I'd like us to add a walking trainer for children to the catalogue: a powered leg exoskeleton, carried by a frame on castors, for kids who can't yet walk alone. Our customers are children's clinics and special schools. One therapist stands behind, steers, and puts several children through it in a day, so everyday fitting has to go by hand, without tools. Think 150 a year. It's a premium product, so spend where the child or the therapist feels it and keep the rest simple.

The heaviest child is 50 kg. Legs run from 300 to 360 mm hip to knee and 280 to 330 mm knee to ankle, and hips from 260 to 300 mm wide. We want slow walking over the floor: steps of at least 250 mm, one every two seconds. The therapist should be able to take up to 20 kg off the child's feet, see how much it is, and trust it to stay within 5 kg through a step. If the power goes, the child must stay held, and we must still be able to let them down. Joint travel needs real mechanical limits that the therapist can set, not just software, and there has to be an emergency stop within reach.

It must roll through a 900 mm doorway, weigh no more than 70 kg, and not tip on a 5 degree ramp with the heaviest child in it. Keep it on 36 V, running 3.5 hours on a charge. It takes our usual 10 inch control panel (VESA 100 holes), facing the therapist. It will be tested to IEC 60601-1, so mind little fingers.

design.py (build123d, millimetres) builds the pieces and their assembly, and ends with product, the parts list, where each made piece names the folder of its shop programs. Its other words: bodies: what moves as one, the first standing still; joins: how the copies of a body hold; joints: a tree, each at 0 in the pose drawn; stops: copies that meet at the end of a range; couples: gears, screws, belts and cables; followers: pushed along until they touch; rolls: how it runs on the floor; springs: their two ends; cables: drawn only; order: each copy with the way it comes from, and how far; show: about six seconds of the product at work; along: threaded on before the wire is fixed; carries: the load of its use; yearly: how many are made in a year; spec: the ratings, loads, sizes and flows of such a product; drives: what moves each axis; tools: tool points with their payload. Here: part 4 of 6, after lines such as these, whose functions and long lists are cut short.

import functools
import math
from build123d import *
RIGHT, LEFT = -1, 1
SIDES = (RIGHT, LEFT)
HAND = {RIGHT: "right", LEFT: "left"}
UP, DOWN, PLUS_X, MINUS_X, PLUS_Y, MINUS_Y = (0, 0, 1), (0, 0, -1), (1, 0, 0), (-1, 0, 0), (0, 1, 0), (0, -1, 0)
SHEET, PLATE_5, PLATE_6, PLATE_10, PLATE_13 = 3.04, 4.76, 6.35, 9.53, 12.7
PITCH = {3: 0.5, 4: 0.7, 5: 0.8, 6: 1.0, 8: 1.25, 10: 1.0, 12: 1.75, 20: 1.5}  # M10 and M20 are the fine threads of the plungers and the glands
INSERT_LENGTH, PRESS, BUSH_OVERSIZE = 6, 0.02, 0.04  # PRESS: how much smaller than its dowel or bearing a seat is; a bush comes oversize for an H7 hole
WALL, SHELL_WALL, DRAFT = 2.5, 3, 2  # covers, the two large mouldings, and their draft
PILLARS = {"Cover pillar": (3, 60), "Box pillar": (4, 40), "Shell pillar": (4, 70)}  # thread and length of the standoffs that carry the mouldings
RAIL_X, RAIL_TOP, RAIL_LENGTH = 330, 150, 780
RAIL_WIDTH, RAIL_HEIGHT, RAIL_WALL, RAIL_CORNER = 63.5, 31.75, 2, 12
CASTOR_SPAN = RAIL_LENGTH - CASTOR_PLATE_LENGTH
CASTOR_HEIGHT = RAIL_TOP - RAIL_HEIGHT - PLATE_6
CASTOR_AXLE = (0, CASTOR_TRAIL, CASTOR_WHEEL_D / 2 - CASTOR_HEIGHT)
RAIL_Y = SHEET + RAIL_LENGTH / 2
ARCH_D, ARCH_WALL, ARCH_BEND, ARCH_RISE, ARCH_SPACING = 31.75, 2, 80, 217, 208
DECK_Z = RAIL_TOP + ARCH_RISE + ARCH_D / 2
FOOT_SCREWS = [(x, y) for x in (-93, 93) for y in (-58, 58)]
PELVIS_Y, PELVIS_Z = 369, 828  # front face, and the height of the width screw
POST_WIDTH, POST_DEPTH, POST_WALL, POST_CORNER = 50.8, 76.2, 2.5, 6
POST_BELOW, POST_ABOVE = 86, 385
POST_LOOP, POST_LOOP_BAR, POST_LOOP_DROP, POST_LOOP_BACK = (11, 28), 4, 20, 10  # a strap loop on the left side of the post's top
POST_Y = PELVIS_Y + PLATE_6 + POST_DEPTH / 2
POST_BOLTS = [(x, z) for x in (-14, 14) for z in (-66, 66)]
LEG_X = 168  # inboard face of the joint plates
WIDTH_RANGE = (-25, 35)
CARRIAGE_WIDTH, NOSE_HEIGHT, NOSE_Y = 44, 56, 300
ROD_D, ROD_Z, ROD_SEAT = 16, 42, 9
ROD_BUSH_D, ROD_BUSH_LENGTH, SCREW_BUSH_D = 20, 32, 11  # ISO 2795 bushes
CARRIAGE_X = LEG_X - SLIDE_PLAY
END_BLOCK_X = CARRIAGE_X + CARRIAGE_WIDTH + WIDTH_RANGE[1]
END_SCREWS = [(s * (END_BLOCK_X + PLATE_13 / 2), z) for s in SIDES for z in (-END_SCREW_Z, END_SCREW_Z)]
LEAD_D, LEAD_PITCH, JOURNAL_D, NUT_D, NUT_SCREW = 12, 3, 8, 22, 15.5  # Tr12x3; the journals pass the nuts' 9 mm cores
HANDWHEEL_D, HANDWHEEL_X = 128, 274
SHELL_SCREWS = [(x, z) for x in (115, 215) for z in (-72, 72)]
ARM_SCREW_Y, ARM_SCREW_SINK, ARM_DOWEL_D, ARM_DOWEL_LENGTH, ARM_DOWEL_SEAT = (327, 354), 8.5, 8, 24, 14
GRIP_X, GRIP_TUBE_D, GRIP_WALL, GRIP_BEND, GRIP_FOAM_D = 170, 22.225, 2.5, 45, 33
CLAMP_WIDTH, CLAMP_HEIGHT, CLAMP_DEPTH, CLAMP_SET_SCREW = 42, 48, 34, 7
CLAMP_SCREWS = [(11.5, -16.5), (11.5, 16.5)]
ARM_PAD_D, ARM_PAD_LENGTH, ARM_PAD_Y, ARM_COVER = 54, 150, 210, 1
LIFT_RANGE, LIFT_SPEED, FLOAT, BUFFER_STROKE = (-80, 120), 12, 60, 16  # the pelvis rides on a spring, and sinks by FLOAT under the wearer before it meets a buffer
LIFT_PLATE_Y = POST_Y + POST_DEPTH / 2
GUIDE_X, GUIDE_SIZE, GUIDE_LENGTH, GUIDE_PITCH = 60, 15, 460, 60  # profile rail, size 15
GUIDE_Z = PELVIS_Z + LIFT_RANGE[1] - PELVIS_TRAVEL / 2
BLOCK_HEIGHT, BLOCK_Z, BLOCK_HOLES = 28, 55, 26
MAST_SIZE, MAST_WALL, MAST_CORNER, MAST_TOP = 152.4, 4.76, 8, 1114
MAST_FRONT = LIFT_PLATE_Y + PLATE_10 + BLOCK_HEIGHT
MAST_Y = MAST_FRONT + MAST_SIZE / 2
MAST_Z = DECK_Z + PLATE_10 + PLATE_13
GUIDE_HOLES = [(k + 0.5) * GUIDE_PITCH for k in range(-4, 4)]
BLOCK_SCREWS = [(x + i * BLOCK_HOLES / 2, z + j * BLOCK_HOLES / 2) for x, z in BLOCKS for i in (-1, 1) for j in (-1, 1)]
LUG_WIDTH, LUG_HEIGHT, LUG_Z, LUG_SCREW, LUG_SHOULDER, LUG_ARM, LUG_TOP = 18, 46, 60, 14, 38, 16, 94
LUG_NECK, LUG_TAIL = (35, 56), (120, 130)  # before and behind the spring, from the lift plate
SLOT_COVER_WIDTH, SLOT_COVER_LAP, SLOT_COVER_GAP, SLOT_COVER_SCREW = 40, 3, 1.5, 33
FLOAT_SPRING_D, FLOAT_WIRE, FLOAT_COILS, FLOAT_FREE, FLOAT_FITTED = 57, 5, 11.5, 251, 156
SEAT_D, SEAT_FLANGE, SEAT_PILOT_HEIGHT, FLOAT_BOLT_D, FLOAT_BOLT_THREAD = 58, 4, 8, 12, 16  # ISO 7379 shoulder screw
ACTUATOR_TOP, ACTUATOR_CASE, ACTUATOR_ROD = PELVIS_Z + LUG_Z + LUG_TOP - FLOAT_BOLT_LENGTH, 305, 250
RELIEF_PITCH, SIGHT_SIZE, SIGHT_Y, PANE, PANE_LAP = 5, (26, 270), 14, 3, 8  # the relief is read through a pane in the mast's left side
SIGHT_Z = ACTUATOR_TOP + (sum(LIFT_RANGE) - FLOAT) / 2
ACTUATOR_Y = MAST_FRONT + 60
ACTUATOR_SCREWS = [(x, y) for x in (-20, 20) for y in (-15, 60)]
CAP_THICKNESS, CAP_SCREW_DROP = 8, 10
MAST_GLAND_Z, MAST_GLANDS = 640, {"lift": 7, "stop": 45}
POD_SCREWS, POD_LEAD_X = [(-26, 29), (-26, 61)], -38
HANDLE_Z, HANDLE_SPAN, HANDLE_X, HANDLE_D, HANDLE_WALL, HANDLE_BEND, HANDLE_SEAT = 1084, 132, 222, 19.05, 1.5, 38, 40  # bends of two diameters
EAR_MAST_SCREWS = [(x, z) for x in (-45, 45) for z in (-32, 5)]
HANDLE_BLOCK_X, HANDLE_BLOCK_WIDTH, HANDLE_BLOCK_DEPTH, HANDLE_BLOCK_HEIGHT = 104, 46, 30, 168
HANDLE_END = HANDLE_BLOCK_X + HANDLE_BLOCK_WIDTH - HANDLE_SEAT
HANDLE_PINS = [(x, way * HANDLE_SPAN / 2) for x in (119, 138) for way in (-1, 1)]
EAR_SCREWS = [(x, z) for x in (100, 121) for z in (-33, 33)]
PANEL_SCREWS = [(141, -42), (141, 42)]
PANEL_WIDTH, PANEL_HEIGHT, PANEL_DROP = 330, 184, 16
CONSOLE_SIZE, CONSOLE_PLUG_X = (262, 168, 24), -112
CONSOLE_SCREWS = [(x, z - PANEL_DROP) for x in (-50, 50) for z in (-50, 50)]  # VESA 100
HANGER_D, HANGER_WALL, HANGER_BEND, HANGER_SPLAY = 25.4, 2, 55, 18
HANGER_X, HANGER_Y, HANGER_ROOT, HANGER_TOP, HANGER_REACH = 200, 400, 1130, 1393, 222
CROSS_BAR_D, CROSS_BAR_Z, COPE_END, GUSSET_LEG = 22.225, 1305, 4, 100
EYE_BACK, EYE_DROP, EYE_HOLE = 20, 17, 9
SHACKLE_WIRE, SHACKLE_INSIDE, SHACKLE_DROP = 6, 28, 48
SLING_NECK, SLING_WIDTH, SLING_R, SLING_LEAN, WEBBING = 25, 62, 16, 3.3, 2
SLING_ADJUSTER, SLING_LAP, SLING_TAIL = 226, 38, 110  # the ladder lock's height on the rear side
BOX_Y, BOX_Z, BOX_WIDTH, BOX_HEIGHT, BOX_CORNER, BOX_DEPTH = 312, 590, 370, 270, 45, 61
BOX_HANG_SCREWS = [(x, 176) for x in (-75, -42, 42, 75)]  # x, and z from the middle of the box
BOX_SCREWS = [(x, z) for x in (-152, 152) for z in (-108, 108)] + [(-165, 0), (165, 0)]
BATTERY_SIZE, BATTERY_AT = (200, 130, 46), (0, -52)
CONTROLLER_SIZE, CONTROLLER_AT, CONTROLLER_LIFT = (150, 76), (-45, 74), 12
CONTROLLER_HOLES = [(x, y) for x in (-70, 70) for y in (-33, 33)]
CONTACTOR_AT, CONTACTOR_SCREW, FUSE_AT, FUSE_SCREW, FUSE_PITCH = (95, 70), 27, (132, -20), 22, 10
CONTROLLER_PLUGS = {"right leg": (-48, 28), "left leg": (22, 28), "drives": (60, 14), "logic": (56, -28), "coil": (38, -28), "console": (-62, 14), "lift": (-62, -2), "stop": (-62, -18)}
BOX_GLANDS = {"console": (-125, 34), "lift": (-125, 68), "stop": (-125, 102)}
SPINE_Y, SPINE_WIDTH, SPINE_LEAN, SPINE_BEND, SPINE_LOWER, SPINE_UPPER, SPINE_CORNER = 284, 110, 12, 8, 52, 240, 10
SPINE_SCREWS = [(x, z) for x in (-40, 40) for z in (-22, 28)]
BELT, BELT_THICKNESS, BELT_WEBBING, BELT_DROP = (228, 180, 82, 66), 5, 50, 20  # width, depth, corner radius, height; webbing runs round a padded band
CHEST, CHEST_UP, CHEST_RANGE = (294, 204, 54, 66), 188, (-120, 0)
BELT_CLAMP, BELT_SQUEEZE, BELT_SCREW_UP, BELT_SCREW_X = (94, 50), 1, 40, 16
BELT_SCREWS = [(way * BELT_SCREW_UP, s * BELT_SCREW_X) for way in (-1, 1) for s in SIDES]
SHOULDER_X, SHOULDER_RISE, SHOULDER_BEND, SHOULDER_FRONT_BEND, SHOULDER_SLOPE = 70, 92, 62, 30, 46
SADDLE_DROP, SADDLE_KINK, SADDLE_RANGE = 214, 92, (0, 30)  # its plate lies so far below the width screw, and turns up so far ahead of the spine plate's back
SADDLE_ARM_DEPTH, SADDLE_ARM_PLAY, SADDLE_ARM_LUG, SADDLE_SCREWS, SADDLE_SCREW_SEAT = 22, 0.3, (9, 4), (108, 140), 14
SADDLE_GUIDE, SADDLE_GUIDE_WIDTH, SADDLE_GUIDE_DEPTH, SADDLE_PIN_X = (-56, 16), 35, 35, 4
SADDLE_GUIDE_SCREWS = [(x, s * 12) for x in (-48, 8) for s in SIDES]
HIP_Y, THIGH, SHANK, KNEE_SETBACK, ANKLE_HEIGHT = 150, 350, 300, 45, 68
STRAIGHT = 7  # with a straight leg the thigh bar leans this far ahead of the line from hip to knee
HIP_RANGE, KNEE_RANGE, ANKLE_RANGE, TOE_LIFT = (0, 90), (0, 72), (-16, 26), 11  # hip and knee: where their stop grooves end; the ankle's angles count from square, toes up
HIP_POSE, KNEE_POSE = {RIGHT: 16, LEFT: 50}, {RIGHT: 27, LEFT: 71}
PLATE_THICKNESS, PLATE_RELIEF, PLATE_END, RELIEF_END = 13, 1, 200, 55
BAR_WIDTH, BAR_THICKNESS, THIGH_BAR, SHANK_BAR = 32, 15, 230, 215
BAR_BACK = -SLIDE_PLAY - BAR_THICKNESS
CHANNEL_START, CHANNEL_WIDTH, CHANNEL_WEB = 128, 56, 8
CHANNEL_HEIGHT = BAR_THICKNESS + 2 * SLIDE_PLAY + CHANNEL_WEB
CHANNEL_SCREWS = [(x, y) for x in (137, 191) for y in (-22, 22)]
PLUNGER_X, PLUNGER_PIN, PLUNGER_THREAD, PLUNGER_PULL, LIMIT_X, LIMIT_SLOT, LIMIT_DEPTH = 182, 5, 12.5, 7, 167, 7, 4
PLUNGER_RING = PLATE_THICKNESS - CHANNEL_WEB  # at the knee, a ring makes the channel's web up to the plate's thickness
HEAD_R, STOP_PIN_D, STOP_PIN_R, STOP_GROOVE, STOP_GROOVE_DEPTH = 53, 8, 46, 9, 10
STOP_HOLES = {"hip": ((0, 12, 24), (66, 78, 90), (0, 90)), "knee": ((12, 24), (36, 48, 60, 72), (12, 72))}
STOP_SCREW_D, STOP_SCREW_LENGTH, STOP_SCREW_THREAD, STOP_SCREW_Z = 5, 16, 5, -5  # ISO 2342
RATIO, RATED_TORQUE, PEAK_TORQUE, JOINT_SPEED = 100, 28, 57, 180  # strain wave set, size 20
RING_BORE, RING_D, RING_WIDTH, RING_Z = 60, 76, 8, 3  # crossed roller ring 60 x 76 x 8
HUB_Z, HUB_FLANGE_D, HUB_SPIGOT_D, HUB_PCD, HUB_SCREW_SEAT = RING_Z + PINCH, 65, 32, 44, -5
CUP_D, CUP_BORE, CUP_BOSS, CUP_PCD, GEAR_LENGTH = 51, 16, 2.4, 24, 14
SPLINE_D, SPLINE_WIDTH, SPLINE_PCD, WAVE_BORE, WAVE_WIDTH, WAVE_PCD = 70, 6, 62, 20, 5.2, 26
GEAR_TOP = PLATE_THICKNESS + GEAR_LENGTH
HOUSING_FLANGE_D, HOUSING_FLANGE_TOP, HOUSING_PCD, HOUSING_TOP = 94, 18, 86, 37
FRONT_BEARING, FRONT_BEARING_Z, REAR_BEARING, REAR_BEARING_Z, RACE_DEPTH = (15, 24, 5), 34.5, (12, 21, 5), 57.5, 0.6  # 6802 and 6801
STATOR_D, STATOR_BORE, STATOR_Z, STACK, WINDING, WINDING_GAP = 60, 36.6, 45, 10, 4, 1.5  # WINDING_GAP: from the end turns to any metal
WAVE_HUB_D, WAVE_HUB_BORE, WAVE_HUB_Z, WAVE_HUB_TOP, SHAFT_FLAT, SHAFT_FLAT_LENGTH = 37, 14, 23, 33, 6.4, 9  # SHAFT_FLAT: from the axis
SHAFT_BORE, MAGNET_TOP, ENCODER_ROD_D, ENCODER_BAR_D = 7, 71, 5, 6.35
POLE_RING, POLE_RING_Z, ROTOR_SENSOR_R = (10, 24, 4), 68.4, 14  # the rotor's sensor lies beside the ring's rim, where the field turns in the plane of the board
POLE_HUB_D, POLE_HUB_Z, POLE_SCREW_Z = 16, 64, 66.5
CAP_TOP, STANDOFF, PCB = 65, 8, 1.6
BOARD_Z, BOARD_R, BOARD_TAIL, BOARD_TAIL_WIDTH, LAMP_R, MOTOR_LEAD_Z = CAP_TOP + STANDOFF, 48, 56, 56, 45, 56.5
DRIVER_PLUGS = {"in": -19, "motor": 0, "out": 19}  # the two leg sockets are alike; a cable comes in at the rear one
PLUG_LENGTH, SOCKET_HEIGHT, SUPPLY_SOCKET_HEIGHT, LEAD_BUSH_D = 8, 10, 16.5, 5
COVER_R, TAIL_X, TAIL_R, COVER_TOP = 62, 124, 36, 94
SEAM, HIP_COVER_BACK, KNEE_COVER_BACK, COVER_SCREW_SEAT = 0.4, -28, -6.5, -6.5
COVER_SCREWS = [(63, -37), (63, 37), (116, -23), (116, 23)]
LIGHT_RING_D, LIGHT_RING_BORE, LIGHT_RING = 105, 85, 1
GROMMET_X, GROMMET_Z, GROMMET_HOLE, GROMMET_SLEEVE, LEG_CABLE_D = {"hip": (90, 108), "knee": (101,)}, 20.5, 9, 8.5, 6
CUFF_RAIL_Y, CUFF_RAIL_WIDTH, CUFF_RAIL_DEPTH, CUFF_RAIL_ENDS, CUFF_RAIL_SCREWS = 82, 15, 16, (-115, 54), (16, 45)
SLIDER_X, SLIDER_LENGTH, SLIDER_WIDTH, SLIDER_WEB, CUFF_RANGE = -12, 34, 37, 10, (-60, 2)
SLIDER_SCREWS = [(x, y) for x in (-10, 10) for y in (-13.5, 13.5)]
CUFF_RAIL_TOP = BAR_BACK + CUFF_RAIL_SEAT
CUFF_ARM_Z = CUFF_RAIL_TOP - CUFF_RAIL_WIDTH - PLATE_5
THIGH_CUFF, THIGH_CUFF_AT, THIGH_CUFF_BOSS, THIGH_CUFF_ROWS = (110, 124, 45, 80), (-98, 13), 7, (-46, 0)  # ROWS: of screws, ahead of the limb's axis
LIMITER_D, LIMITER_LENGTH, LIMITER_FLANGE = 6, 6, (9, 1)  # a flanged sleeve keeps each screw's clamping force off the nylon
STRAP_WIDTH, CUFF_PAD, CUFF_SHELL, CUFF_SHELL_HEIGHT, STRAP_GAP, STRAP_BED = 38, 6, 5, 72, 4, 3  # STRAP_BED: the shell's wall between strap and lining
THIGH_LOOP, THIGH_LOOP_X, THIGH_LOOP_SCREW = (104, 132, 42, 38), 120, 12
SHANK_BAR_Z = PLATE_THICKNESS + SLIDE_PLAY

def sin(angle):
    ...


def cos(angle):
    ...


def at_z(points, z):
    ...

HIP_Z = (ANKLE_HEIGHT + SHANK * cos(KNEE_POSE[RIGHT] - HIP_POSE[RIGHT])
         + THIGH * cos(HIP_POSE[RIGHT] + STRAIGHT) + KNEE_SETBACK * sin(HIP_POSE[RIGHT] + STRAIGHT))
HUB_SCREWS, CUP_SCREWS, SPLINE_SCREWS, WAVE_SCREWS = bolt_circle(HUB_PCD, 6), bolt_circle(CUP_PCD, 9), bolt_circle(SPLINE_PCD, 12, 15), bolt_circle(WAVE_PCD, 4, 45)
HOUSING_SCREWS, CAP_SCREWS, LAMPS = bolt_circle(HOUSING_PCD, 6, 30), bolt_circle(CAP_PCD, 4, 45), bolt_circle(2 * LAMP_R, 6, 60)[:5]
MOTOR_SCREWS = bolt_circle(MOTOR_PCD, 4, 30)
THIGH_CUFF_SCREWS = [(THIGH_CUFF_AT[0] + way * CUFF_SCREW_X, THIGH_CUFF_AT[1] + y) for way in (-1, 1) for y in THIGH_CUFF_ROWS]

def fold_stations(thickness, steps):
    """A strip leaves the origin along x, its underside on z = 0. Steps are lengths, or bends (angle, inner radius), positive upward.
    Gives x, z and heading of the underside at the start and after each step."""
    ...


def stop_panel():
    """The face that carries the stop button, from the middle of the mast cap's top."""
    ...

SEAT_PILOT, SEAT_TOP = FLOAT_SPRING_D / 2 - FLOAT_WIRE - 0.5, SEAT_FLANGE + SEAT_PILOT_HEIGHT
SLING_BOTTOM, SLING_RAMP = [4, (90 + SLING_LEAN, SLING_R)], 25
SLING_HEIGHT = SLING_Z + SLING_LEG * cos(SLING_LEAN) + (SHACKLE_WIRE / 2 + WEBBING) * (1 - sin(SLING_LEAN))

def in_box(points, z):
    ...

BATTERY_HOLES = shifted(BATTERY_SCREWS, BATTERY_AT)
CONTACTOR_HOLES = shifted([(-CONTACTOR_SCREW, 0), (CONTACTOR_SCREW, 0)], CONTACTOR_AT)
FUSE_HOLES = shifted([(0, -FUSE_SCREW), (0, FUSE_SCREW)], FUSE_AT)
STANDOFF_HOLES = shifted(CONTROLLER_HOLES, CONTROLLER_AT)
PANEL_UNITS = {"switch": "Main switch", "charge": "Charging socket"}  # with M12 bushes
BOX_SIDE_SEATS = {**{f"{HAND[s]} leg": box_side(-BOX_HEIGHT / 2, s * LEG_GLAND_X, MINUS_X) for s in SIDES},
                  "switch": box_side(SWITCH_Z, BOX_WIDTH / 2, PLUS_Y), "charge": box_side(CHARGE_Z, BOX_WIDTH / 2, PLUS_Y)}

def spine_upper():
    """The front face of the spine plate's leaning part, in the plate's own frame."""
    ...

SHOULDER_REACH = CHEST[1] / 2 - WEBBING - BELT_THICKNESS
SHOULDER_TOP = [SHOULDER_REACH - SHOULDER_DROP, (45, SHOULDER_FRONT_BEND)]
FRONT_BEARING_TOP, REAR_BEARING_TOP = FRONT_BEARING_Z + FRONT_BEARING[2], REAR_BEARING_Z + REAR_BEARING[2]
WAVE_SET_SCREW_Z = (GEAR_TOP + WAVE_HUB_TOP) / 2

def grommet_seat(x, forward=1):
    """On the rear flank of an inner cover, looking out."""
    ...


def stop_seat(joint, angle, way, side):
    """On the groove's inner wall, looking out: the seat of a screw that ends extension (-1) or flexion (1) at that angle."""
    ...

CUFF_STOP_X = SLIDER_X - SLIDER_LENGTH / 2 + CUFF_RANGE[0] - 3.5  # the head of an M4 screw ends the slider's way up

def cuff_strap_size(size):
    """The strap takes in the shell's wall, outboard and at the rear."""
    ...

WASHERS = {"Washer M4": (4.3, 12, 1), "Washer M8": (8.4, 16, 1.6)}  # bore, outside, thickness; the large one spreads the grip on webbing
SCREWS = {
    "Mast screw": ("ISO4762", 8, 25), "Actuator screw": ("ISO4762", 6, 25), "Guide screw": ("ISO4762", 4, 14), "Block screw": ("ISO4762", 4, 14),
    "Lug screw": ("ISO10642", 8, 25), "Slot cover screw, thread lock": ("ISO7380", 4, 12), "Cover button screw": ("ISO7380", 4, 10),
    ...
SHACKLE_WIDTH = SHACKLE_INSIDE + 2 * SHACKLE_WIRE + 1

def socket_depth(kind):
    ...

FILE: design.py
# ---------------------------------------------------------------- where each copy stands, and the order of assembly

PLACES, BODIES, JOINS, JOINTS, STOPS, COUPLES, FOLLOWERS, DRIVES, SPRINGS, CABLES = {}, {"frame": []}, [], [], [], [], [], [], [], []


def frame(origin, x_dir=None, z_dir=UP):
    return Plane(origin, x_dir=x_dir, z_dir=z_dir).location


def facing(y, z):
    """Upright, with Z toward the front."""
    return frame((0, y, z), PLUS_X, MINUS_Y)


def point(at, local):
    return [round(v, 3) for v in (at * Pos(*local)).position]


def direction(at, local):
    return [round(v, 5) for v in (at * Pos(*local)).position - at.position]


def place(piece, body, *locations):
    """Sets copies of a piece on a body, and gives their names."""
    names = [f"{piece}-{len(PLACES.get(piece, [])) + k + 1}" for k in range(len(locations))]
    PLACES.setdefault(piece, []).extend(locations)
    BODIES.setdefault(body, []).extend(names)
    return names


def put(names, way=None, travel=60, **more):
    return {"put": names, **({"from": list(way), "travel": travel} if way else {}), **more}


def group(name, steps, way, travel):
    """Builds the steps aside, then brings them in as one."""
    return [{"group": name, "steps": steps}, put(["@" + name], way, travel)]


def join(kind, names, *others):
    JOINS.extend([name, other, kind] for name in names for other in others)
    return names


def fasten(piece, body, at, points, head=UP):
    """Screws at these points of a frame, their heads toward head."""
    return put(place(piece, body, *[at * frame(p, None, head) for p in points]), direction(at, head), SCREWS[piece][2] + 2)


def with_washers(piece, body, at, points, head=UP):
    """Screws that bear on washers, which lie at these points."""
    washer = f"Washer M{SCREWS[piece][1]}"
    return [put(place(washer, body, *[at * frame(p, None, head) for p in points]), direction(at, head), 5),
            fasten(piece, body, at, [tuple(Vector(p) + Vector(head) * WASHERS[washer][2]) for p in points], head)]


def inserts(d, body, host, at, points, mouth, travel=INSERT_LENGTH + 2):
    return put(join("press", place(f"Insert M{d}", body, *[at * frame(p, None, mouth) for p in points]), *host), direction(at, mouth), travel)

def pillars(piece, body, host, at, points, seat):
    """Inserts in a moulding's bosses, and the standoffs that reach from them to the seat."""
    d, length = PILLARS[piece]
    ends = at_z(points, seat + length)
    return [inserts(d, body, host, at, ends, DOWN, 110), put(place(piece, body, *[at * frame(p, None, DOWN) for p in ends]), direction(at, DOWN), 110)]


def on_strap(steps):
    """The seat of a ladder lock at the end of these steps of a strap, looking out."""
    x, z, heading = fold_stations(WEBBING, steps)[-1]
    return frame((x - WEBBING * sin(heading), 0, z + WEBBING * cos(heading)), (cos(heading), 0, sin(heading)), (sin(heading), 0, -cos(heading)))


def joint(name, kind, on, moves, at, axis, **more):
    JOINTS.append({"name": name, "type": kind, "on": on, "moves": moves, "at": list(at), "axis": list(axis), **more})


def stop(name, span, *between):
    STOPS.extend({"joint": name, "at": end, "between": [copy[0] for copy in between]} for end in span)


WORLD = Location()
MAST = Pos(0, MAST_Y, MAST_Z)
MAST_CAP = Pos(0, MAST_Y, MAST_TOP)
STOP_BUTTON = MAST_CAP * Pos(0, 0, CAP_THICKNESS) * stop_panel().location
ACTUATOR = Pos(0, ACTUATOR_Y, MAST_Z)
ROD_END = Pos(0, ACTUATOR_Y, ACTUATOR_TOP)
LIFT_PLATE = facing(LIFT_PLATE_Y + PLATE_10, PELVIS_Z)
PELVIC_PLATE = facing(PELVIS_Y + PLATE_6, PELVIS_Z)
EAR_Y = MAST_Y + MAST_SIZE / 2 + PLATE_5
CONSOLE = facing(EAR_Y + HANDLE_BLOCK_DEPTH + PLATE_5, HANDLE_Z - PANEL_DROP)
CONSOLE_PLUG = CONSOLE * frame((CONSOLE_PLUG_X, -CONSOLE_SIZE[1] / 2, -CONSOLE_SIZE[2] / 2), None, MINUS_Y)
BOX = frame((0, BOX_Y, BOX_Z), UP, PLUS_Y)
BOX_SHELL = BOX * Pos(0, 0, PLATE_5)
CONTROLLER = BOX * frame((CONTROLLER_AT[1], CONTROLLER_AT[0], CONTROLLER_LIFT), PLUS_Y, UP)
SPINE = frame((0, SPINE_Y, PELVIS_Z), UP, MINUS_Y)
WHEELS, FOOT_POINTS, THIGH_POINTS = [], [], []


def build_base():
    rails = {s: place("Rail", "frame", Pos(s * RAIL_X, RAIL_Y, RAIL_TOP - RAIL_HEIGHT / 2)) for s in SIDES}
    arches = join("weld", place("Arch", "frame", *[Pos(0, MAST_Y + way * ARCH_SPACING / 2, RAIL_TOP) for way in (-1, 1)]), *rails[RIGHT], *rails[LEFT])
    steps, castors = [put(rails[RIGHT]), put(arches, UP, 40), put(rails[LEFT], DOWN, 40)], []
    for s in SIDES:
        for way, end in ((-1, "front"), (1, "rear")):
            cap = place("Rail cap", "frame", frame((s * RAIL_X, RAIL_Y + way * RAIL_LENGTH / 2, RAIL_TOP - RAIL_HEIGHT / 2), PLUS_X, (0, way, 0)))
            seat = Pos(s * RAIL_X, RAIL_Y + way * CASTOR_SPAN / 2, CASTOR_HEIGHT)
            plate = place("Castor plate", "frame", seat)
            nut = join("weld", place("Castor nut", "frame", seat * Pos(0, 0, PLATE_6)), *plate)
            steps += [put(join("weld", cap, *rails[s]), (0, way, 0), 20), *group(f"{HAND[s]} {end} castor plate", [put(join("weld", plate, *rails[s])), put(nut, UP, 10)], DOWN, 20)]
            swivel, wheel = f"{HAND[s]} {end} castor", f"{HAND[s]} {end} wheel"
            tyre = place("Castor wheel", wheel, seat * frame(CASTOR_AXLE, None, PLUS_X))
            castors.append(put(place("Castor stem", "frame", seat) + place("Castor fork", swivel, seat) + place("Castor pedal", swivel, seat) + tyre, DOWN, 30))
            joint(swivel, "hinge", "frame", swivel, point(seat, (0, 0, -7)), UP)
            joint(wheel, "hinge", swivel, wheel, point(seat, CASTOR_AXLE), PLUS_X)
            WHEELS.append([wheel, *tyre])
    pad = join("glue", place("Arch pad", "frame", Pos(0, MAST_Y - ARCH_SPACING / 2, RAIL_TOP + ARCH_RISE)), arches[0])
    return steps + [put(join("weld", place("Deck", "frame", Pos(0, MAST_Y, DECK_Z)), *arches), UP, 30)] + castors + [put(pad, MINUS_Y, 40)]


def build_mast():
    foot, mast = place("Mast foot", "frame", MAST * Pos(0, 0, -PLATE_13)), place("Mast", "frame", MAST)
    case, rod = place("Lift actuator", "frame", ACTUATOR), place("Lift actuator rod", "lift rod", ROD_END)
    steps = [put(foot), put(join("weld", mast, *foot), UP, 30), put(case + rod, UP, MAST_TOP - MAST_Z + 10),
             fasten("Actuator screw", "frame", ACTUATOR, at_z(ACTUATOR_SCREWS, -PLATE_13), DOWN),
             put(place("Cable gland", "frame", *[frame((-MAST_SIZE / 2, MAST_Y + y, MAST_GLAND_Z), None, MINUS_X) for y in MAST_GLANDS.values()]), MINUS_X, 15)]
    for s in SIDES:
        guide = frame((s * GUIDE_X, MAST_FRONT, GUIDE_Z), UP, MINUS_Y)
        steps += [put(place("Lift rail", "frame", guide), MINUS_Y, 20), fasten("Guide screw", "frame", guide, [(x, 0, GUIDE_SIZE - 5.3) for x in GUIDE_HOLES])]
        steps += [put(place("Lift rail block", "pelvis", guide * Pos(PELVIS_Z + z - GUIDE_Z, 0, 0)), UP, GUIDE_LENGTH) for z in (-BLOCK_Z, BLOCK_Z)]
    lug = place("Lift lug", "pelvis", frame((0, LIFT_PLATE_Y + PLATE_10, PELVIS_Z + LUG_Z), PLUS_Y, PLUS_X))
    lower, spring = place("Spring seat", "lift rod", ROD_END), place("Float spring", "lift rod", ROD_END * Pos(0, 0, SEAT_FLANGE))
    upper, bolt = place("Spring seat", "pelvis", ROD_END * frame((0, 0, 2 * SEAT_FLANGE + FLOAT_FITTED), None, DOWN)), place("Float bolt", "lift rod", ROD_END)
    cover = facing(MAST_FRONT - SLOT_COVER_GAP, PELVIS_Z + LUG_Z)
    buffer = place("Float buffer", "lift rod", ROD_END * Pos(0, 0, SEAT_TOP))
    carriage = [put(lug), put(place("Slot cover", "pelvis", cover), MINUS_Y, 35), fasten("Slot cover screw, thread lock", "pelvis", cover, [(0, way * SLOT_COVER_SCREW, PLATE_5) for way in (-1, 1)]),
                put(place("Lift plate", "pelvis", LIFT_PLATE), MINUS_Y, 20), fasten("Lug screw", "pelvis", LIFT_PLATE, [(0, LUG_Z + way * LUG_SCREW, PLATE_10) for way in (-1, 1)])]
    steps += [{"group": "lift carriage", "steps": carriage}, put(["@lift carriage"], path=[[0, -2, 0], [0, 0, 10], [0, -LUG_TAIL[1], 0]])]
    # With the rod down and the carriage up, the free spring is lowered beside the lug and set under its arm, where a drift keeps it on the rod; its way in is given as fitted
    steps += [fasten("Block screw", "pelvis", LIFT_PLATE, at_z(BLOCK_SCREWS, PLATE_10)),
              {"group": "float", "steps": [put(lower), put(buffer, UP, 10), put(spring, UP, FLOAT_FITTED), put(upper, UP, 15)]},
              put(["@float"], path=[[(LUG_WIDTH + SEAT_D) / 2 + 1, 0, 0], [0, 0, MAST_TOP - ACTUATOR_TOP + 10]]),
              put(join("glue", place("Sight pane", "frame", frame((MAST_SIZE / 2, MAST_Y + SIGHT_Y, SIGHT_Z), PLUS_Y, PLUS_X)), *mast), PLUS_X, 10)]
    joint("lift", "slide", "frame", "lift rod", point(ACTUATOR, (0, 0, ACTUATOR_CASE - 20)), UP, range=list(LIFT_RANGE))
    joint("float", "slide", "lift rod", "pelvis", point(ROD_END, (0, 0, FLOAT_FITTED)), UP, range=[-FLOAT, 0], after={"lift": LIFT_RANGE[1]})
    stop("float", [-FLOAT], upper, buffer)
    stop("float", [0], lug, bolt)
    SPRINGS.append({"copy": spring[0], "from": ["lift rod", point(ROD_END, (0, 0, SEAT_FLANGE))], "to": ["pelvis", point(ROD_END, (0, 0, SEAT_FLANGE + FLOAT_FITTED))]})
    DRIVES.append({"joint": "lift", "by": case + rod, "rated": 1500, "peak": 2000, "speed": LIFT_SPEED, "brake": True})
    # The bolt takes the drift's place last of all, when the weight of pelvis and legs has pressed the spring to its fitted length.
    return group("mast", steps, UP, 40) + with_washers("Mast screw", "frame", MAST, at_z(FOOT_SCREWS, 0)), [put(bolt, UP, MAST_TOP - ACTUATOR_TOP + 30)]


def build_mast_head():
    top = MAST_CAP * Pos(0, 0, CAP_THICKNESS)
    cap, pod, skirt = place("Mast cap", "frame", MAST_CAP), place("Stop pod", "frame", top), MAST_SIZE / 2 - MAST_WALL - 0.3
    out = direction(STOP_BUTTON, UP)
    pod_steps = [put(pod), inserts(4, "frame", pod, top, at_z(POD_SCREWS, 0), DOWN),
                 put(place("Emergency stop button", "frame", STOP_BUTTON) + place("Emergency stop mushroom", "frame", STOP_BUTTON), out, 35),
                 put(place("Stop button nut", "frame", STOP_BUTTON * Pos(0, 0, -WALL - 4)), path=[direction(STOP_BUTTON, (0, 0, -25)), [0, 0, -45]])]
    steps = [put(cap), *[inserts(4, "frame", cap, MAST_CAP, [(s * skirt, 0, -CAP_SCREW_DROP)], (s, 0, 0)) for s in SIDES], *group("stop pod", pod_steps, UP, 20),
             fasten("Cover button screw", "frame", MAST_CAP, at_z(POD_SCREWS, CAP_THICKNESS - 4), DOWN)]
    return group("mast head", steps, UP, 40) + [fasten("Cover button screw", "frame", MAST_CAP, [(s * MAST_SIZE / 2, 0, -CAP_SCREW_DROP)], (s, 0, 0)) for s in SIDES]


def build_handles():
    ear, back = facing(EAR_Y, HANDLE_Z), facing(EAR_Y + HANDLE_BLOCK_DEPTH + PLATE_5, HANDLE_Z)
    steps = [put(place("Ear plate", "frame", ear), PLUS_Y, 20), fasten("Ear screw", "frame", ear, at_z(EAR_MAST_SCREWS, 0), DOWN)]
    steps += [put(place("Ear nut", "frame", ear * Pos(x, z, PLATE_5 + MAST_WALL)), path=[[0, -20, 0], [0, 0, 90]]) for x, z in EAR_MAST_SCREWS]
    for s in SIDES:
        bracket = frame((0, EAR_Y, HANDLE_Z), (s, 0, 0), PLUS_Y)
        handle = place("Handle", "frame", frame((0, EAR_Y + HANDLE_BLOCK_DEPTH / 2, HANDLE_Z), (s, 0, 0)))
        collars = place("Handle collar", "frame", *[bracket * frame((HANDLE_END + HANDLE_SEAT, way * HANDLE_SPAN / 2, HANDLE_BLOCK_DEPTH / 2), None, PLUS_X) for way in (-1, 1)])
        steps += [put(place("Handle block", "frame", bracket), PLUS_Y, 20), fasten("Plate screw", "frame", ear, [(s * x, z, PLATE_5) for x, z in EAR_SCREWS]),
                  *group(f"{HAND[s]} handle", [put(handle), put(join("glue", collars, *handle), (-s, 0, 0), 60)], (s, 0, 0), 50),
                  fasten("Handle screw", "frame", bracket, at_z(HANDLE_PINS, 0), DOWN)]
    console = [put(place("Console plate", "frame", back)), put(place("Console", "frame", CONSOLE), PLUS_Y, 20), fasten("Shell screw", "frame", back, at_z(CONSOLE_SCREWS, PLATE_5)),
               put(place("Console plug", "frame", CONSOLE_PLUG), DOWN, 15)]
    bolts = [(s * x, z) for s in SIDES for x, z in PANEL_SCREWS]
    return steps + group("console", console, PLUS_Y, 40) + [fasten("Console plate screw", "frame", ear, at_z(bolts, 0)),
                                                            put(place("Console plate nut", "frame", *[back * frame(p, None, DOWN) for p in at_z(bolts, 0)]), PLUS_Y, 15)]


def build_hanger():
    post = place("Post", "pelvis", Pos(0, POST_Y, PELVIS_Z))
    arms = {s: join("weld", place(f"Hanger arm {HAND[s]}", "pelvis", Pos(0, HANGER_Y, HANGER_ROOT)), *post) for s in SIDES}
    sleeves = join("weld", place("Post sleeve", "pelvis", *[facing(LIFT_PLATE_Y, PELVIS_Z) * Pos(x, z, 0) for x, z in POST_BOLTS]), *post)
    steps = [put(post), put(sleeves, MINUS_Y, POST_DEPTH + 5), put(arms[RIGHT], MINUS_X, 30),
             put(join("weld", place("Cross bar", "pelvis", Pos(0, HANGER_Y, CROSS_BAR_Z)), *arms[RIGHT], *arms[LEFT]), PLUS_X, 30), put(arms[LEFT], PLUS_X, 40)]
    loop = facing(POST_Y - POST_DEPTH / 2 + POST_LOOP_BACK, PELVIS_Z + POST_ABOVE - POST_LOOP_DROP) * Pos(POST_WIDTH / 2, 0, 0)
    steps.append(put(join("weld", place("Post loop", "pelvis", loop), *post), PLUS_X, 15))
    fittings, tip = [], HANGER_Y - HANGER_REACH
    for s in SIDES:
        down_arm = Vector(-s * sin(HANGER_SPLAY), 0, -cos(HANGER_SPLAY))
        gusset = frame((s * HANGER_X, HANGER_Y, HANGER_TOP), MINUS_Y, Vector(MINUS_Y).cross(down_arm)) * Pos(0, 0, -PLATE_5 / 2)
        under = HANGER_TOP - HANGER_D / 2
        eye = join("weld", place("Eye", "pelvis", frame((s * HANGER_X - PLATE_5 / 2, tip + EYE_BACK, under), PLUS_Y, PLUS_X)), *arms[s])
        steps += [put(join("weld", place("Gusset", "pelvis", gusset), *arms[s]), tuple(round(v, 5) for v in (down_arm + Vector(MINUS_Y)).normalized()), 30), put(eye, DOWN, 20)]
        shackle = Pos(s * HANGER_X, tip + EYE_BACK, under - EYE_DROP - (EYE_HOLE - 8) / 2)
        sling = shackle * frame((0, 0, SHACKLE_WIRE / 2 + WEBBING - SHACKLE_DROP - SLING_HEIGHT), PLUS_Y)
        body = f"{HAND[s]} sling"
        bow = place("Shackle", body, shackle)
        strap = join("tie", place("Hanging strap", body, sling), *bow)
        pin = place("Shackle pin", body, shackle * frame((-SHACKLE_WIDTH / 2, 0, 0), None, MINUS_X))  # its head is drawn tight on the bow, with thread lock
        joint(f"{HAND[s]} shackle", "hinge", "pelvis", body, point(shackle, (0, 0, 0)), PLUS_X, slack=True)
        pad = join("sew", place("Strap pad", body, sling * Pos(0, 0, WEBBING)), *strap)
        adjuster = place("Sling adjuster", body, sling * on_strap(SLING_BOTTOM + [SLING_ADJUSTER]))
        fittings += [put(join("glue", place("Tube plug", "pelvis", frame((s * HANGER_X, tip, HANGER_TOP), None, MINUS_Y)), *arms[s]), MINUS_Y, 20),
                     *group(body, [put(bow), put(strap, in_place="threaded"), put(adjuster, along=strap[0]), put(pad, PLUS_X, SLING_WIDTH + 5)], DOWN, 40), put(pin, MINUS_X, 50)]
    return steps, fittings + [put(join("glue", place("Post cap", "pelvis", Pos(0, POST_Y, PELVIS_Z + POST_ABOVE)), *post), UP, 25)]


def across(side, x):
    """On the width screw's axis, with X to the rear and Z outboard."""
    return frame((side * x, POST_Y, PELVIS_Z), PLUS_Y, (side, 0, 0))


def build_pelvis():
    steps, fittings = build_hanger()
    screw, half_rod = place("Width screw", "handwheel", across(RIGHT, 0)), END_BLOCK_X + ROD_SEAT - 0.2
    steps += [put(place("Guide rod", "pelvis", *[across(LEFT, -half_rod) * Pos(0, z, 0) for z in (-ROD_Z, ROD_Z)]), PLUS_X, 320), put(screw, MINUS_X, 320)]
    plate, dowels = place("Pelvic plate", "pelvis", PELVIC_PLATE), []
    joint("handwheel", "hinge", "pelvis", "handwheel", (-END_BLOCK_X, POST_Y, PELVIS_Z), PLUS_X, range=[360 * mm / LEAD_PITCH for mm in WIDTH_RANGE])  # clockwise widens
    for s in SIDES:
        body, at, end, out = f"{HAND[s]} hip carriage", across(s, CARRIAGE_X), across(s, END_BLOCK_X), (s, 0, 0)
        carriage, nut, end_block = place("Hip carriage", body, at), place(f"Lead nut {HAND[s]}", body, at), place("End block", "pelvis", end)
        bushes = join("press", place("Carriage bush", body, *[at * Pos(0, z, (CARRIAGE_WIDTH - ROD_BUSH_LENGTH) / 2) for z in (-ROD_Z, ROD_Z)]), *carriage)
        steps += group(body, [put(carriage), put(bushes, (-s, 0, 0), 50), put(nut, (-s, 0, 0), 35), fasten("Lead nut screw", body, at, [(0, -NUT_SCREW, -6), (0, NUT_SCREW, -6)], DOWN)], out, 150)
        steps += group(f"{HAND[s]} end block", [put(end_block), put(join("press", place("Screw bush", "pelvis", end), *end_block), (-s, 0, 0), 20)], out, 60)
        pins = place("Hip arm dowel", body, *[at * Pos(y - POST_Y, 0, ARM_DOWEL_SEAT - ARM_DOWEL_LENGTH) for y in ARM_SCREW_Y])
        dowels.append(put(join("press", pins, *carriage), (-s, 0, 0), 20))
        joint(f"{HAND[s]} width", "slide", "pelvis", body, point(at, (0, 0, CARRIAGE_WIDTH / 2)), out, range=list(WIDTH_RANGE))
        stop(f"{HAND[s]} width", WIDTH_RANGE, carriage, plate)
        COUPLES.append({"follows": f"{HAND[s]} width", "drive": "handwheel", "ratio": LEAD_PITCH / 360, "between": nut + screw, "unit": True, "left": s == LEFT})
    spacers = [put(plate), put(place("Spine spacer", "pelvis", *[PELVIC_PLATE * Pos(x, z, PLATE_6) for x, z in SPINE_SCREWS]), MINUS_Y, 20),
               fasten("Spacer screw", "pelvis", PELVIC_PLATE, at_z(SPINE_SCREWS, 0), DOWN)]
    steps += group("pelvic plate", spacers, MINUS_Y, 100) + [fasten("Plate screw", "pelvis", PELVIC_PLATE, at_z(END_SCREWS, PLATE_6))] + dowels
    steps = group("pelvic unit", steps, MINUS_Y, 60) + [fasten("Post bolt", "pelvis", PELVIC_PLATE, at_z(POST_BOLTS, PLATE_6)), fasten("End block screw", "pelvis", LIFT_PLATE, at_z(END_SCREWS, 0), DOWN)]
    for s in SIDES:
        at = frame((0, PELVIS_Y + PLATE_6, PELVIS_Z), (s, 0, 0), PLUS_Y)
        shell = place(f"Pelvic shell {HAND[s]}", "pelvis", at)
        steps += group(f"{HAND[s]} pelvic shell", [put(shell), *pillars("Shell pillar", "pelvis", shell, at, SHELL_SCREWS, 0)], (s, 0, 0), 290)
        steps.append(fasten("Shell screw", "pelvis", at, at_z(SHELL_SCREWS, -PLATE_6), DOWN))
    wheel = across(RIGHT, HANDWHEEL_X)
    fittings += [put(place("Handwheel", "handwheel", wheel), MINUS_X, 35), fasten("Handwheel screw, thread lock", "handwheel", wheel, [(JOURNAL_D / 2 + 7, 0, 9)], PLUS_X)]
    return steps, fittings


CONTROLLER_LEADS = {"right leg": "Leg", "left leg": "Leg", "drives": "Supply", "logic": "Logic", "coil": "Coil", "console": "Console lead", "lift": "Lift", "stop": "Stop"}


def on_controller(socket):
    return CONTROLLER * Pos(*CONTROLLER_PLUGS[socket], PCB)


def build_control_box():
    plate, shell = place("Box plate", "pelvis", BOX), place("Box shell", "pelvis", BOX_SHELL)
    steps = [put(plate), put(join("press", place("Board standoff", "pelvis", *[BOX * Pos(*p) for p in in_box(STANDOFF_HOLES, 0)]), *plate), MINUS_Y, 15)]
    for piece, at, screws in (("Battery", BATTERY_AT, BATTERY_HOLES), ("Contactor", CONTACTOR_AT, CONTACTOR_HOLES), ("Fuse holder", FUSE_AT, FUSE_HOLES)):
        steps += [put(place(piece, "pelvis", BOX * Pos(at[1], at[0], PLATE_5)), PLUS_Y, 80), fasten("Box screw", "pelvis", BOX, in_box(screws, 0), DOWN)]
    board = place("Controller board", "pelvis", CONTROLLER)
    sockets, plugs = ([place(f"{kind} {half}", "pelvis", on_controller(lead))[0] for lead, kind in CONTROLLER_LEADS.items()] for half in ("socket", "plug"))
    steps += group("controller", [put(board), put(join("solder", sockets, *board), PLUS_Y, 20)], PLUS_Y, 80)
    steps += [fasten("Board screw", "pelvis", CONTROLLER, at_z(CONTROLLER_HOLES, PCB)), put(plugs, PLUS_Y, 60)]
    fitted = [put(shell), *pillars("Box pillar", "pelvis", shell, BOX_SHELL, [(up, across) for across, up in BOX_SCREWS], 0)]
    sides = [(PANEL_UNITS.get(name, "Cable gland"), seat.location) for name, seat in BOX_SIDE_SEATS.items()]
    for piece, seat in sides + [("Cable gland", Pos(*p)) for p in in_box(BOX_GLANDS.values(), BOX_DEPTH)]:
        seat, nut = BOX_SHELL * seat, "Gland nut" if piece == "Cable gland" else "Panel nut"
        fitted += [put(place(piece, "pelvis", seat), direction(seat, UP), 25), put(place(nut, "pelvis", seat * frame((0, 0, -SHELL_WALL), None, DOWN)), direction(seat, DOWN), 22)]
    seat = BOX_SHELL * BOX_SIDE_SEATS["charge"].location
    fitted.append(put(join("press", place("Socket cap", "pelvis", seat), "Charging socket-1"), direction(seat, UP), 12))
    steps += group("box shell", fitted, PLUS_Y, 80) + [fasten("Box screw", "pelvis", BOX, in_box(BOX_SCREWS, 0), DOWN)]
    return group("control box", steps, MINUS_Y, 160) + [fasten("Box hanger screw, thread lock", "pelvis", BOX, in_box(BOX_HANG_SCREWS, PELVIS_Y - BOX_Y - PLATE_5), DOWN)]


def buckled(piece, buckle, body, at, depth):
    """A buckle at the front of a loop, and the strap that is threaded through it. Gives the strap and the steps."""
    buckle, strap = place(buckle, body, at * Pos(0, 0, depth - WEBBING)), place(piece, body, at)
    return strap, [put(buckle, direction(at, UP), 15), put(strap, in_place="threaded")]


def trunk_belt(name, body, size, at):
    """The padded band, with its webbing and buckle. Gives the band and the steps."""
    band = place(f"{name} belt", body, at * Pos(0, 0, WEBBING))
    strap, steps = buckled(f"{name} strap", "Trunk buckle", body, at, size[1])
    return join("sew", band, *strap), [put(band), *steps]


def build_trunk_support():
    spine, upper, saddle = place("Spine plate", "pelvis", SPINE), SPINE * spine_upper().location, frame((0, SPINE_Y - SADDLE_KINK, PELVIS_Z - SADDLE_DROP), MINUS_Y)
    waist, chest, ahead = SPINE * Pos(-BELT_DROP, 0, PLATE_6), upper * Pos(CHEST_UP, 0, 0), direction(upper, UP)
    plate, arm = place("Saddle plate", "saddle", saddle), place("Saddle arm", "saddle", frame((-PLATE_13 / 2, SPINE_Y, PELVIS_Z), UP, PLUS_X))
    behind = frame((0, SPINE_Y, PELVIS_Z), UP, PLUS_Y)
    guide, plunger = place("Saddle guide", "pelvis", behind), behind * Pos(SADDLE_PIN_X, 0, SADDLE_GUIDE_DEPTH)
    knob = place("Index plunger pin", "saddle plunger", plunger)
    seat = [put(arm), put(plate, UP, 15), fasten("Saddle screw, thread lock", "saddle", saddle, [(y - SADDLE_KINK, 0, -SADDLE_SCREW_SEAT) for y in SADDLE_SCREWS], DOWN),
            put(join("glue", place("Saddle pad", "saddle", saddle * Pos(0, 0, PLATE_6)), *plate), UP, 15), put(guide, PLUS_Y, 35), put(spine, MINUS_Y, 20),
            fasten("Saddle guide screw, thread lock", "pelvis", SPINE, at_z(SADDLE_GUIDE_SCREWS, PLATE_6)), put(place("Index plunger", "pelvis", plunger) + knob, PLUS_Y, 25)]
    joint("saddle plunger", "slide", "pelvis", "saddle plunger", point(plunger, (0, 0, 0)), PLUS_Y, range=[0, PLUNGER_PULL])
    joint("saddle height", "slide", "pelvis", "saddle", point(behind, (sum(SADDLE_GUIDE) / 2, 0, SADDLE_ARM_DEPTH / 2)), UP, range=list(SADDLE_RANGE),
          after={"saddle plunger": PLUNGER_PULL}, holds_by=knob + arm)
    stop("saddle height", SADDLE_RANGE, arm, guide)
    steps = group("spine", seat, MINUS_Y, 30) + [fasten("Spine screw", "pelvis", SPINE, [(z, x, PLATE_6) for x, z in SPINE_SCREWS])]

    band, sewn = trunk_belt("Waist", "pelvis", BELT, waist * frame((0, 0, 0), PLUS_Y))
    clamp = join("glue", place("Belt clamp", "pelvis", waist), *band)
    steps += group("waist belt", sewn, MINUS_Y, 30) + [put(clamp, path=[[0, -30, 0], [0, -30, 100]]), fasten("Belt screw", "pelvis", waist, at_z(BELT_SCREWS, PLATE_13)),
                                                       put(join("glue", place("Back pad", "pelvis", waist * Pos(0, 0, PLATE_13)), *clamp), path=[[0, -30, 0], [0, -30, 100]])]

    band, sewn = trunk_belt("Chest", "chest", CHEST, chest * frame((0, 0, 0), PLUS_Y))
    for s in SIDES:
        top = chest * frame((SHOULDER_RISE, s * SHOULDER_X, CHEST[1] / 2), UP, MINUS_X)
        adjuster = place("Shoulder adjuster", "chest", top * on_strap(SHOULDER_TOP + [SHOULDER_SLOPE / 2]))
        strap = join("sew", place("Shoulder strap", "chest", top), *band)
        tab = join("sew", place("Shoulder tab", "chest", chest * frame((0, s * SHOULDER_X, CHEST[1] / 2 + SHOULDER_REACH), PLUS_X, DOWN)), *band, *adjuster)
        sewn += group(f"{HAND[s]} shoulder strap", [put(adjuster), put(tab, in_place="threaded"), put(strap, in_place="threaded")], direction(upper, PLUS_X), 80)
    clamp, way_out = join("glue", place("Belt clamp", "chest", chest), *band), [direction(upper, (0, 0, 30)), direction(upper, (150, 0, 0))]
    knobs = place("Chest thumb screw", "chest", *[chest * frame((way * BELT_SCREW_UP, 0, -PLATE_6), None, DOWN) for way in (-1, 1)])
    sewn += [put(clamp, path=way_out), put(join("glue", place("Back pad", "chest", chest * Pos(0, 0, PLATE_13)), *clamp), path=way_out)]
    joint("chest height", "slide", "pelvis", "chest", point(chest, (0, 0, 0)), direction(upper, PLUS_X), range=list(CHEST_RANGE),
          holds_by=knobs[:1] + spine)
    for knob, end in zip(knobs, CHEST_RANGE):
        stop("chest height", [end], [knob], spine)
    return steps + group("chest belt", sewn, ahead, 30) + [put(knobs, direction(upper, DOWN), 20)]


def build_grip(side):
    body, at = f"{HAND[side]} hip carriage", Pos(side * GRIP_X, NOSE_Y, PELVIS_Z)
    clamp = frame((side * GRIP_X, NOSE_Y - CLAMP_DEPTH, PELVIS_Z), (side, 0, 0), PLUS_Y)
    arm = place("Grip arm", body, at)
    pad = join("glue", place("Arm pad", body, frame((side * GRIP_X, ARM_PAD_Y, PELVIS_Z), None, MINUS_Y)), *arm)
    cover = place("Arm pad cover", body, frame((side * GRIP_X, ARM_PAD_Y - ARM_PAD_LENGTH / 2, PELVIS_Z + ARM_PAD_D / 2 + ARM_COVER), PLUS_X, DOWN))
    join("glue", cover, *pad)
    sleeves = [put(arm), put(pad, PLUS_Y, ARM_PAD_LENGTH + 100), put(cover, PLUS_Y, ARM_PAD_LENGTH + 100),
               put(join("glue", place("Foam grip", body, at), *arm), along=arm[0])]
    return [put(place("Grip clamp", body, clamp), MINUS_Y, 20), fasten("Clamp screw", body, clamp, at_z(CLAMP_SCREWS, 6.5), DOWN), *group(f"{HAND[side]} grip", sleeves, MINUS_Y, 50),
            fasten("Grip bolt", body, clamp, [(CLAMP_WIDTH / 2, 0, CLAMP_DEPTH / 2)], PLUS_X),
            fasten("Grip set screw, thread lock", body, clamp, [(GRIP_TUBE_D / 2 + SCREWS["Grip set screw, thread lock"][2], 0, CLAMP_SET_SCREW)], PLUS_X)]


def leg_frame(side, origin, lean):
    """X down a link that leans forward by so many degrees, Z outboard."""
    return frame(origin, (0, -sin(lean), -cos(lean)), (side, 0, 0))


def leg_frames(side):
    """The hip arm, the thigh, the thigh bar, the shank, the shank bar and the foot."""
    hip, thigh_lean, shank_lean = (side * LEG_X, HIP_Y, HIP_Z), HIP_POSE[side] + STRAIGHT, HIP_POSE[side] - KNEE_POSE[side]
    knee = (leg_frame(side, hip, thigh_lean) * Pos(THIGH, side * KNEE_SETBACK, 0)).position
    ankle = (leg_frame(side, knee, shank_lean) * Pos(SHANK, 0, 0)).position
    return [leg_frame(side, *where) for where in ((hip, 0), (hip, thigh_lean), (knee, thigh_lean), (knee, shank_lean), (ankle, shank_lean), (ankle, shank_lean + TOE_LIFT))]

def build_drive(kind, side, upper, lower, output, at, link, axis, span, pose):
    """A joint module: its housing rides on the lower link, its output is fast to the upper one."""
    name, span = f"{HAND[side]} {kind}", [end - pose for end in span]
    rotor, out, inboard = name + " rotor", direction(at, UP), direction(at, DOWN)
    plate, housing, hub, shaft = place("Joint plate", lower, at), place("Drive housing", lower, at), place("Output hub", upper, output), place("Rotor shaft", rotor, at)
    can, cap = place("Motor housing", lower, at), place("Motor cap", lower, at)
    stator, magnets = join("glue", place("Motor stator", lower, at), *can), join("glue", place("Motor rotor", rotor, at), *shaft)
    wave, cup = place("Wave generator", rotor, at), place("Flexspline", upper, output)
    rod, pin = join("glue", place("Encoder rod", upper, output), *hub), join("press", place("Stop pin", lower, at * Pos(STOP_PIN_R, 0, -9)), *plate)

    def bearing(piece, z, seat):
        return join("press", place(f"{piece} outer ring", lower, at * Pos(0, 0, z)), *seat) + join("press", place(f"{piece} inner ring", rotor, at * Pos(0, 0, z)), *shaft)

    def set_screw(piece, r, z, way):
        return fasten(piece, rotor, at, [tuple(Vector(way) * (r + SCREWS[piece][2]) + Vector(0, 0, z))], way)

    case = [put(housing), put(place("Circular spline", lower, at), inboard, 22), fasten("Circular spline screw, thread lock", lower, at, at_z(SPLINE_SCREWS, GEAR_TOP - SPLINE_WIDTH), DOWN)]
    wave_steps = [put(place("Wave hub", rotor, at)), put(wave, inboard, 10), fasten("Wave generator screw, thread lock", rotor, at, at_z(WAVE_SCREWS, WAVE_HUB_TOP))]
    motor = [put(can), put(join("glue", place("Lead bush", lower, at * frame((RING_D / 2, 0, MOTOR_LEAD_Z), None, PLUS_X)), *can), direction(at, PLUS_X), 12),
             put(bearing("Front bearing", FRONT_BEARING_Z, can), out, 35), put(stator, out, 35),
             *group(f"{name} input", [put(shaft), put(magnets, out, 40), put(bearing("Rear bearing", REAR_BEARING_Z, []), out, 15)], out, 45),
             put(place("Bearing wave washer", lower, at * Pos(0, 0, REAR_BEARING_TOP)), out, 15), put(cap, out, 20),
             put(place("Driver standoff", lower, *[at * Pos(x, y, CAP_TOP) for x, y in CAP_SCREWS]), out, 10),
             put(place("Rotor encoder ring", rotor, at), out, 12), set_screw("Encoder set screw, thread lock", POLE_RING[0] / 2 - 0.02, POLE_SCREW_Z, PLUS_X),
             *group(f"{name} wave generator", wave_steps, inboard, 15),
             *[set_screw("Wave hub screw, thread lock", r, WAVE_SET_SCREW_Z, way) for r, way in ((SHAFT_FLAT, PLUS_X), (WAVE_HUB_BORE / 2 - 0.01, PLUS_Y))]]
    # The two splines are in mesh before the motor brings the wave generator in, turned slowly by its shaft.
    motor = group(f"{name} motor", motor, out, 65) + [fasten("Motor screw, thread lock", lower, at, at_z(MOTOR_SCREWS, CAP_TOP))]
    rings = place("Crossed roller bearing outer ring", lower, at) + join("press", place("Crossed roller bearing inner ring", upper, output), *hub)
    gear = [put(hub), put(rings, inboard, 15), put(cup, out, 10), fasten("Flexspline screw, thread lock", upper, output, at_z(CUP_SCREWS, PLATE_THICKNESS + CUP_BOSS)), put(rod, out, 30),
            put(join("glue", place("Output encoder magnet", upper, output * Pos(0, 0, MAGNET_TOP - 2)), *rod), out, 10)]
    board, sockets, plugs = place("Driver board", lower, at * Pos(0, 0, BOARD_Z)), [], []
    for socket, y in DRIVER_PLUGS.items():
        lead = "Motor" if socket == "motor" else "Leg"
        seat = at * frame((BOARD_TAIL - SOCKET_HEIGHT, y, BOARD_Z + PCB + socket_depth(lead) / 2), PLUS_Y, PLUS_X)
        sockets += join("solder", place(f"{lead} socket", lower, seat), *board)
        if "hip" in name or y * out[0] >= 0:  # at the knee, the front socket stays free
            plugs += place(f"{lead} plug", lower, seat)
    steps = [put(plate), put(pin, inboard, 15), *group(f"{name} output", gear, out, 20), *group(f"{name} housing", case, out, 65),
             fasten("Housing screw, thread lock", lower, at, at_z(HOUSING_SCREWS, HOUSING_FLANGE_TOP)), *motor, *group(f"{name} driver", [put(board), put(sockets, out, 15)], out, 10),
             fasten("Board screw", lower, at, at_z(CAP_SCREWS, BOARD_Z + PCB)), put(plugs, direction(at, PLUS_X), 20)]
    stops, taken_out, as_set = [], {}, STOP_HOLES[kind][2]
    stretched = {f"{HAND[side]} knee": STOP_HOLES["knee"][2][0] - KNEE_POSE[side]}
    for end, way, angle, far_end in zip(("extension", "flexion"), (-1, 1), as_set, as_set[::-1]):
        body, seat = f"{name} {end} stop", output * stop_seat(kind, angle, way, side).location
        stops.append(put(place("Stop screw", body, seat), direction(seat, UP), 20))
        taken_out[body] = 360 * math.ceil((STOP_SCREW_LENGTH + 2) / PITCH[STOP_SCREW_D])
        joint(body, "screw", upper, body, point(seat, (0, 0, 0)), direction(seat, UP), range=[0, taken_out[body]], pitch=PITCH[STOP_SCREW_D], comes_out=True,
              after={**stretched, "lift": LIFT_RANGE[1], name: far_end - pose})  # a screw comes clear of the covers with the joint at its other stop
    joint(name, "hinge", upper, lower, point(at, (0, 0, RING_Z + RING_WIDTH / 2)), axis, range=span, after=taken_out)  # the knee's groove runs on past its extension screw, so the whole travel is taken with the screws out
    joint(rotor, "hinge", lower, rotor, point(at, (0, 0, STATOR_Z)), axis)
    stop(name, span, pin, link)
    COUPLES.append({"follows": rotor, "drive": name, "ratio": RATIO, "between": wave + cup, "unit": True})
    DRIVES.append({"joint": name, "by": stator + magnets, "rated": RATED_TORQUE, "peak": PEAK_TORQUE, "speed": JOINT_SPEED, "brake": False})
    return group(f"{name} drive", steps, out, 20) + [fasten("Hub screw, thread lock", upper, output, at_z(HUB_SCREWS, HUB_SCREW_SEAT), DOWN), *stops]


def build_slide(name, body, moves, at, bar, span, outboard):
    """The channel lies inboard of the hip's plate and outboard of the knee's. The plunger is worked from outboard, and the limit screw sits opposite."""
    seat = at * (Pos(0, 0, PLATE_THICKNESS) if outboard else Rot(180, 0, 0))
    plunger = at * Pos(PLUNGER_X, 0, PLATE_THICKNESS + (CHANNEL_HEIGHT + PLUNGER_RING if outboard else 0))
    ring = [put(place("Plunger ring", body, plunger), direction(at, UP), 10)] if outboard else []
    knob, bar_back = place("Index plunger pin", f"{name} plunger", plunger), SHANK_BAR_Z if outboard else BAR_BACK
    channel = [put(place("Slide channel", body, seat), direction(seat, UP), 20), fasten("Channel screw, thread lock", body, seat, at_z(CHANNEL_SCREWS, CHANNEL_HEIGHT - 5.2))]
    limit = fasten("Limit screw, thread lock", body, at, [(LIMIT_X, 0, bar_back + LIMIT_DEPTH - 0.5 - SCREWS["Limit screw, thread lock"][2])], DOWN)
    joint(f"{name} plunger", "slide", body, f"{name} plunger", point(plunger, (0, 0, 0)), direction(at, UP), range=[0, PLUNGER_PULL])
    joint(name, "slide", body, moves, point(at, ((CHANNEL_START + PLATE_END) / 2, 0, bar_back + BAR_THICKNESS / 2)), direction(at, PLUS_X), range=span,
          after={"lift": LIFT_RANGE[1], f"{name} plunger": PLUNGER_PULL}, holds_by=knob + bar)
    stop(name, span, limit["put"], bar)
    return channel, [limit, *ring, put(place("Index plunger", body, plunger) + knob, direction(at, UP), 25)]


def build_covers(kind, side, body, at):
    name, out, inboard = f"{HAND[side]} {kind}", direction(at, UP), direction(at, DOWN)
    outer, inner = place(f"{kind.title()} cover", body, at), place(f"{kind.title()} inner cover {HAND[side]}", body, at)
    white = [put(outer), *pillars("Cover pillar", body, outer, at, COVER_SCREWS, PLATE_THICKNESS),
             put(join("glue", place("Light ring", body, at * Pos(0, 0, COVER_TOP - LIGHT_RING)), *outer), out, 10)]
    black, ties = [put(inner)], []
    for x in GROMMET_X[kind]:
        seat = at * grommet_seat(x, -side).location
        grommet = join("snap", place("Grommet", body, seat), *inner)
        black.append(put(grommet, direction(seat, UP), 14))
        ties.append(put(join("tie", place("Cable tie", body, seat * Pos(0, 0, -WALL - 1.6)), *grommet), in_place="tied"))
    if kind == "hip":
        black.append(inserts(4, body, inner, at, [(THIGH_LOOP_X, way * THIGH_LOOP_SCREW, HIP_COVER_BACK) for way in (-1, 1)], DOWN))
    return group(f"{name} inner cover", black, inboard, 70) + ties + group(f"{name} cover", white, out, 90) + [fasten("Drive cover screw", body, at, at_z(COVER_SCREWS, COVER_SCREW_SEAT), DOWN)]


def band_frame(side, centre, depth):
    """A band round the limb at this centre of a leg frame."""
    return Pos(*centre) * frame((0, side * depth / 2, 0), UP, (0, -side, 0))


def cuff_screws(body, at, points, z):
    """From inside a shell, through its limiters and into the metal at z."""
    return [put(place("Compression limiter", body, *[at * frame(p, None, DOWN) for p in at_z(points, z)]), direction(at, DOWN), 40),
            fasten("Cuff screw, thread lock", body, at, at_z(points, z - LIMITER_LENGTH), DOWN)]


def cuff_lining(limb, side, body, at, centre, size, shell):
    band = at * band_frame(side, centre, size[1])
    pad = join("glue", place(f"{limb} cuff pad", body, band * Pos(0, 0, WEBBING)), *shell)
    strap, steps = buckled(f"{limb} cuff strap", "Cuff buckle", body, band * Pos(STRAP_BED / 2, 0, -STRAP_BED), cuff_strap_size(size)[1])
    return [put(pad, direction(at, DOWN), 65), *steps]


def build_thigh_cuff(side, link, bar, at):
    """The cuff slides on a rail in front of the thigh bar, and a thumb screw clamps it."""
    body, forward, out, inboard = f"{HAND[side]} thigh cuff", -side, direction(at, UP), direction(at, DOWN)
    rail = place("Cuff rail", link, at * frame((0, forward * CUFF_RAIL_Y, CUFF_RAIL_TOP - CUFF_RAIL_WIDTH / 2), PLUS_X, (0, forward, 0)))
    seat = at * frame((SLIDER_X, forward * CUFF_RAIL_Y, CUFF_ARM_Z + PLATE_5), (forward, 0, 0))
    slider, knob = place("Cuff slider", body, seat), place("Cuff thumb screw", body, seat * Pos(0, 0, CUFF_RAIL_WIDTH + 30))
    centre = (THIGH_CUFF_AT[0], forward * THIGH_CUFF_AT[1], CUFF_ARM_Z - THIGH_CUFF_BOSS - THIGH_CUFF[0] / 2)
    shell, screws = place("Thigh cuff shell", body, at * frame(centre, (-side, 0, 0))), [(x, forward * y) for x, y in THIGH_CUFF_SCREWS]
    arm = place("Cuff arm", body, at * (Pos(0, 0, CUFF_ARM_Z) if side == RIGHT else Pos(0, 0, CUFF_ARM_Z + PLATE_5) * Rot(180, 0, 0)))
    cuff = [put(arm), put(shell, inboard, 15), *cuff_screws(body, at, screws, CUFF_ARM_Z),
            put(slider, out, 15), fasten("Cuff arm screw", body, seat, at_z(SLIDER_SCREWS, -PLATE_5), DOWN), put(rail, direction(at, PLUS_X), 130), put(knob, out, 15),
            fasten("Gib screw, thread lock", body, seat, [(0, CUFF_RAIL_DEPTH / 2 + 0.02 + SCREWS["Gib screw, thread lock"][2], CUFF_RAIL_WIDTH / 2)], PLUS_Y),
            limit := fasten("Cuff stop screw, thread lock", link, at, [(CUFF_STOP_X, forward * CUFF_RAIL_Y, CUFF_RAIL_TOP)])]
    joint(f"{body} height", "slide", link, body, point(seat, (0, 0, CUFF_RAIL_WIDTH / 2)), direction(at, PLUS_X), range=list(CUFF_RANGE),
          holds_by=knob + rail)
    stop(f"{body} height", CUFF_RANGE[:1], slider, limit["put"])
    stop(f"{body} height", CUFF_RANGE[1:], slider, bar)
    THIGH_POINTS.append({"on": shell[0], "at": point(at, centre)})
    return (group(f"{body} bracket", cuff, inboard, 70) + [fasten("Cuff rail screw, thread lock", link, at, [(x, forward * CUFF_RAIL_Y, CUFF_ARM_Z + PLATE_5) for x in CUFF_RAIL_SCREWS], DOWN)]
            + cuff_lining("Thigh", side, body, at, centre, THIGH_CUFF, shell))
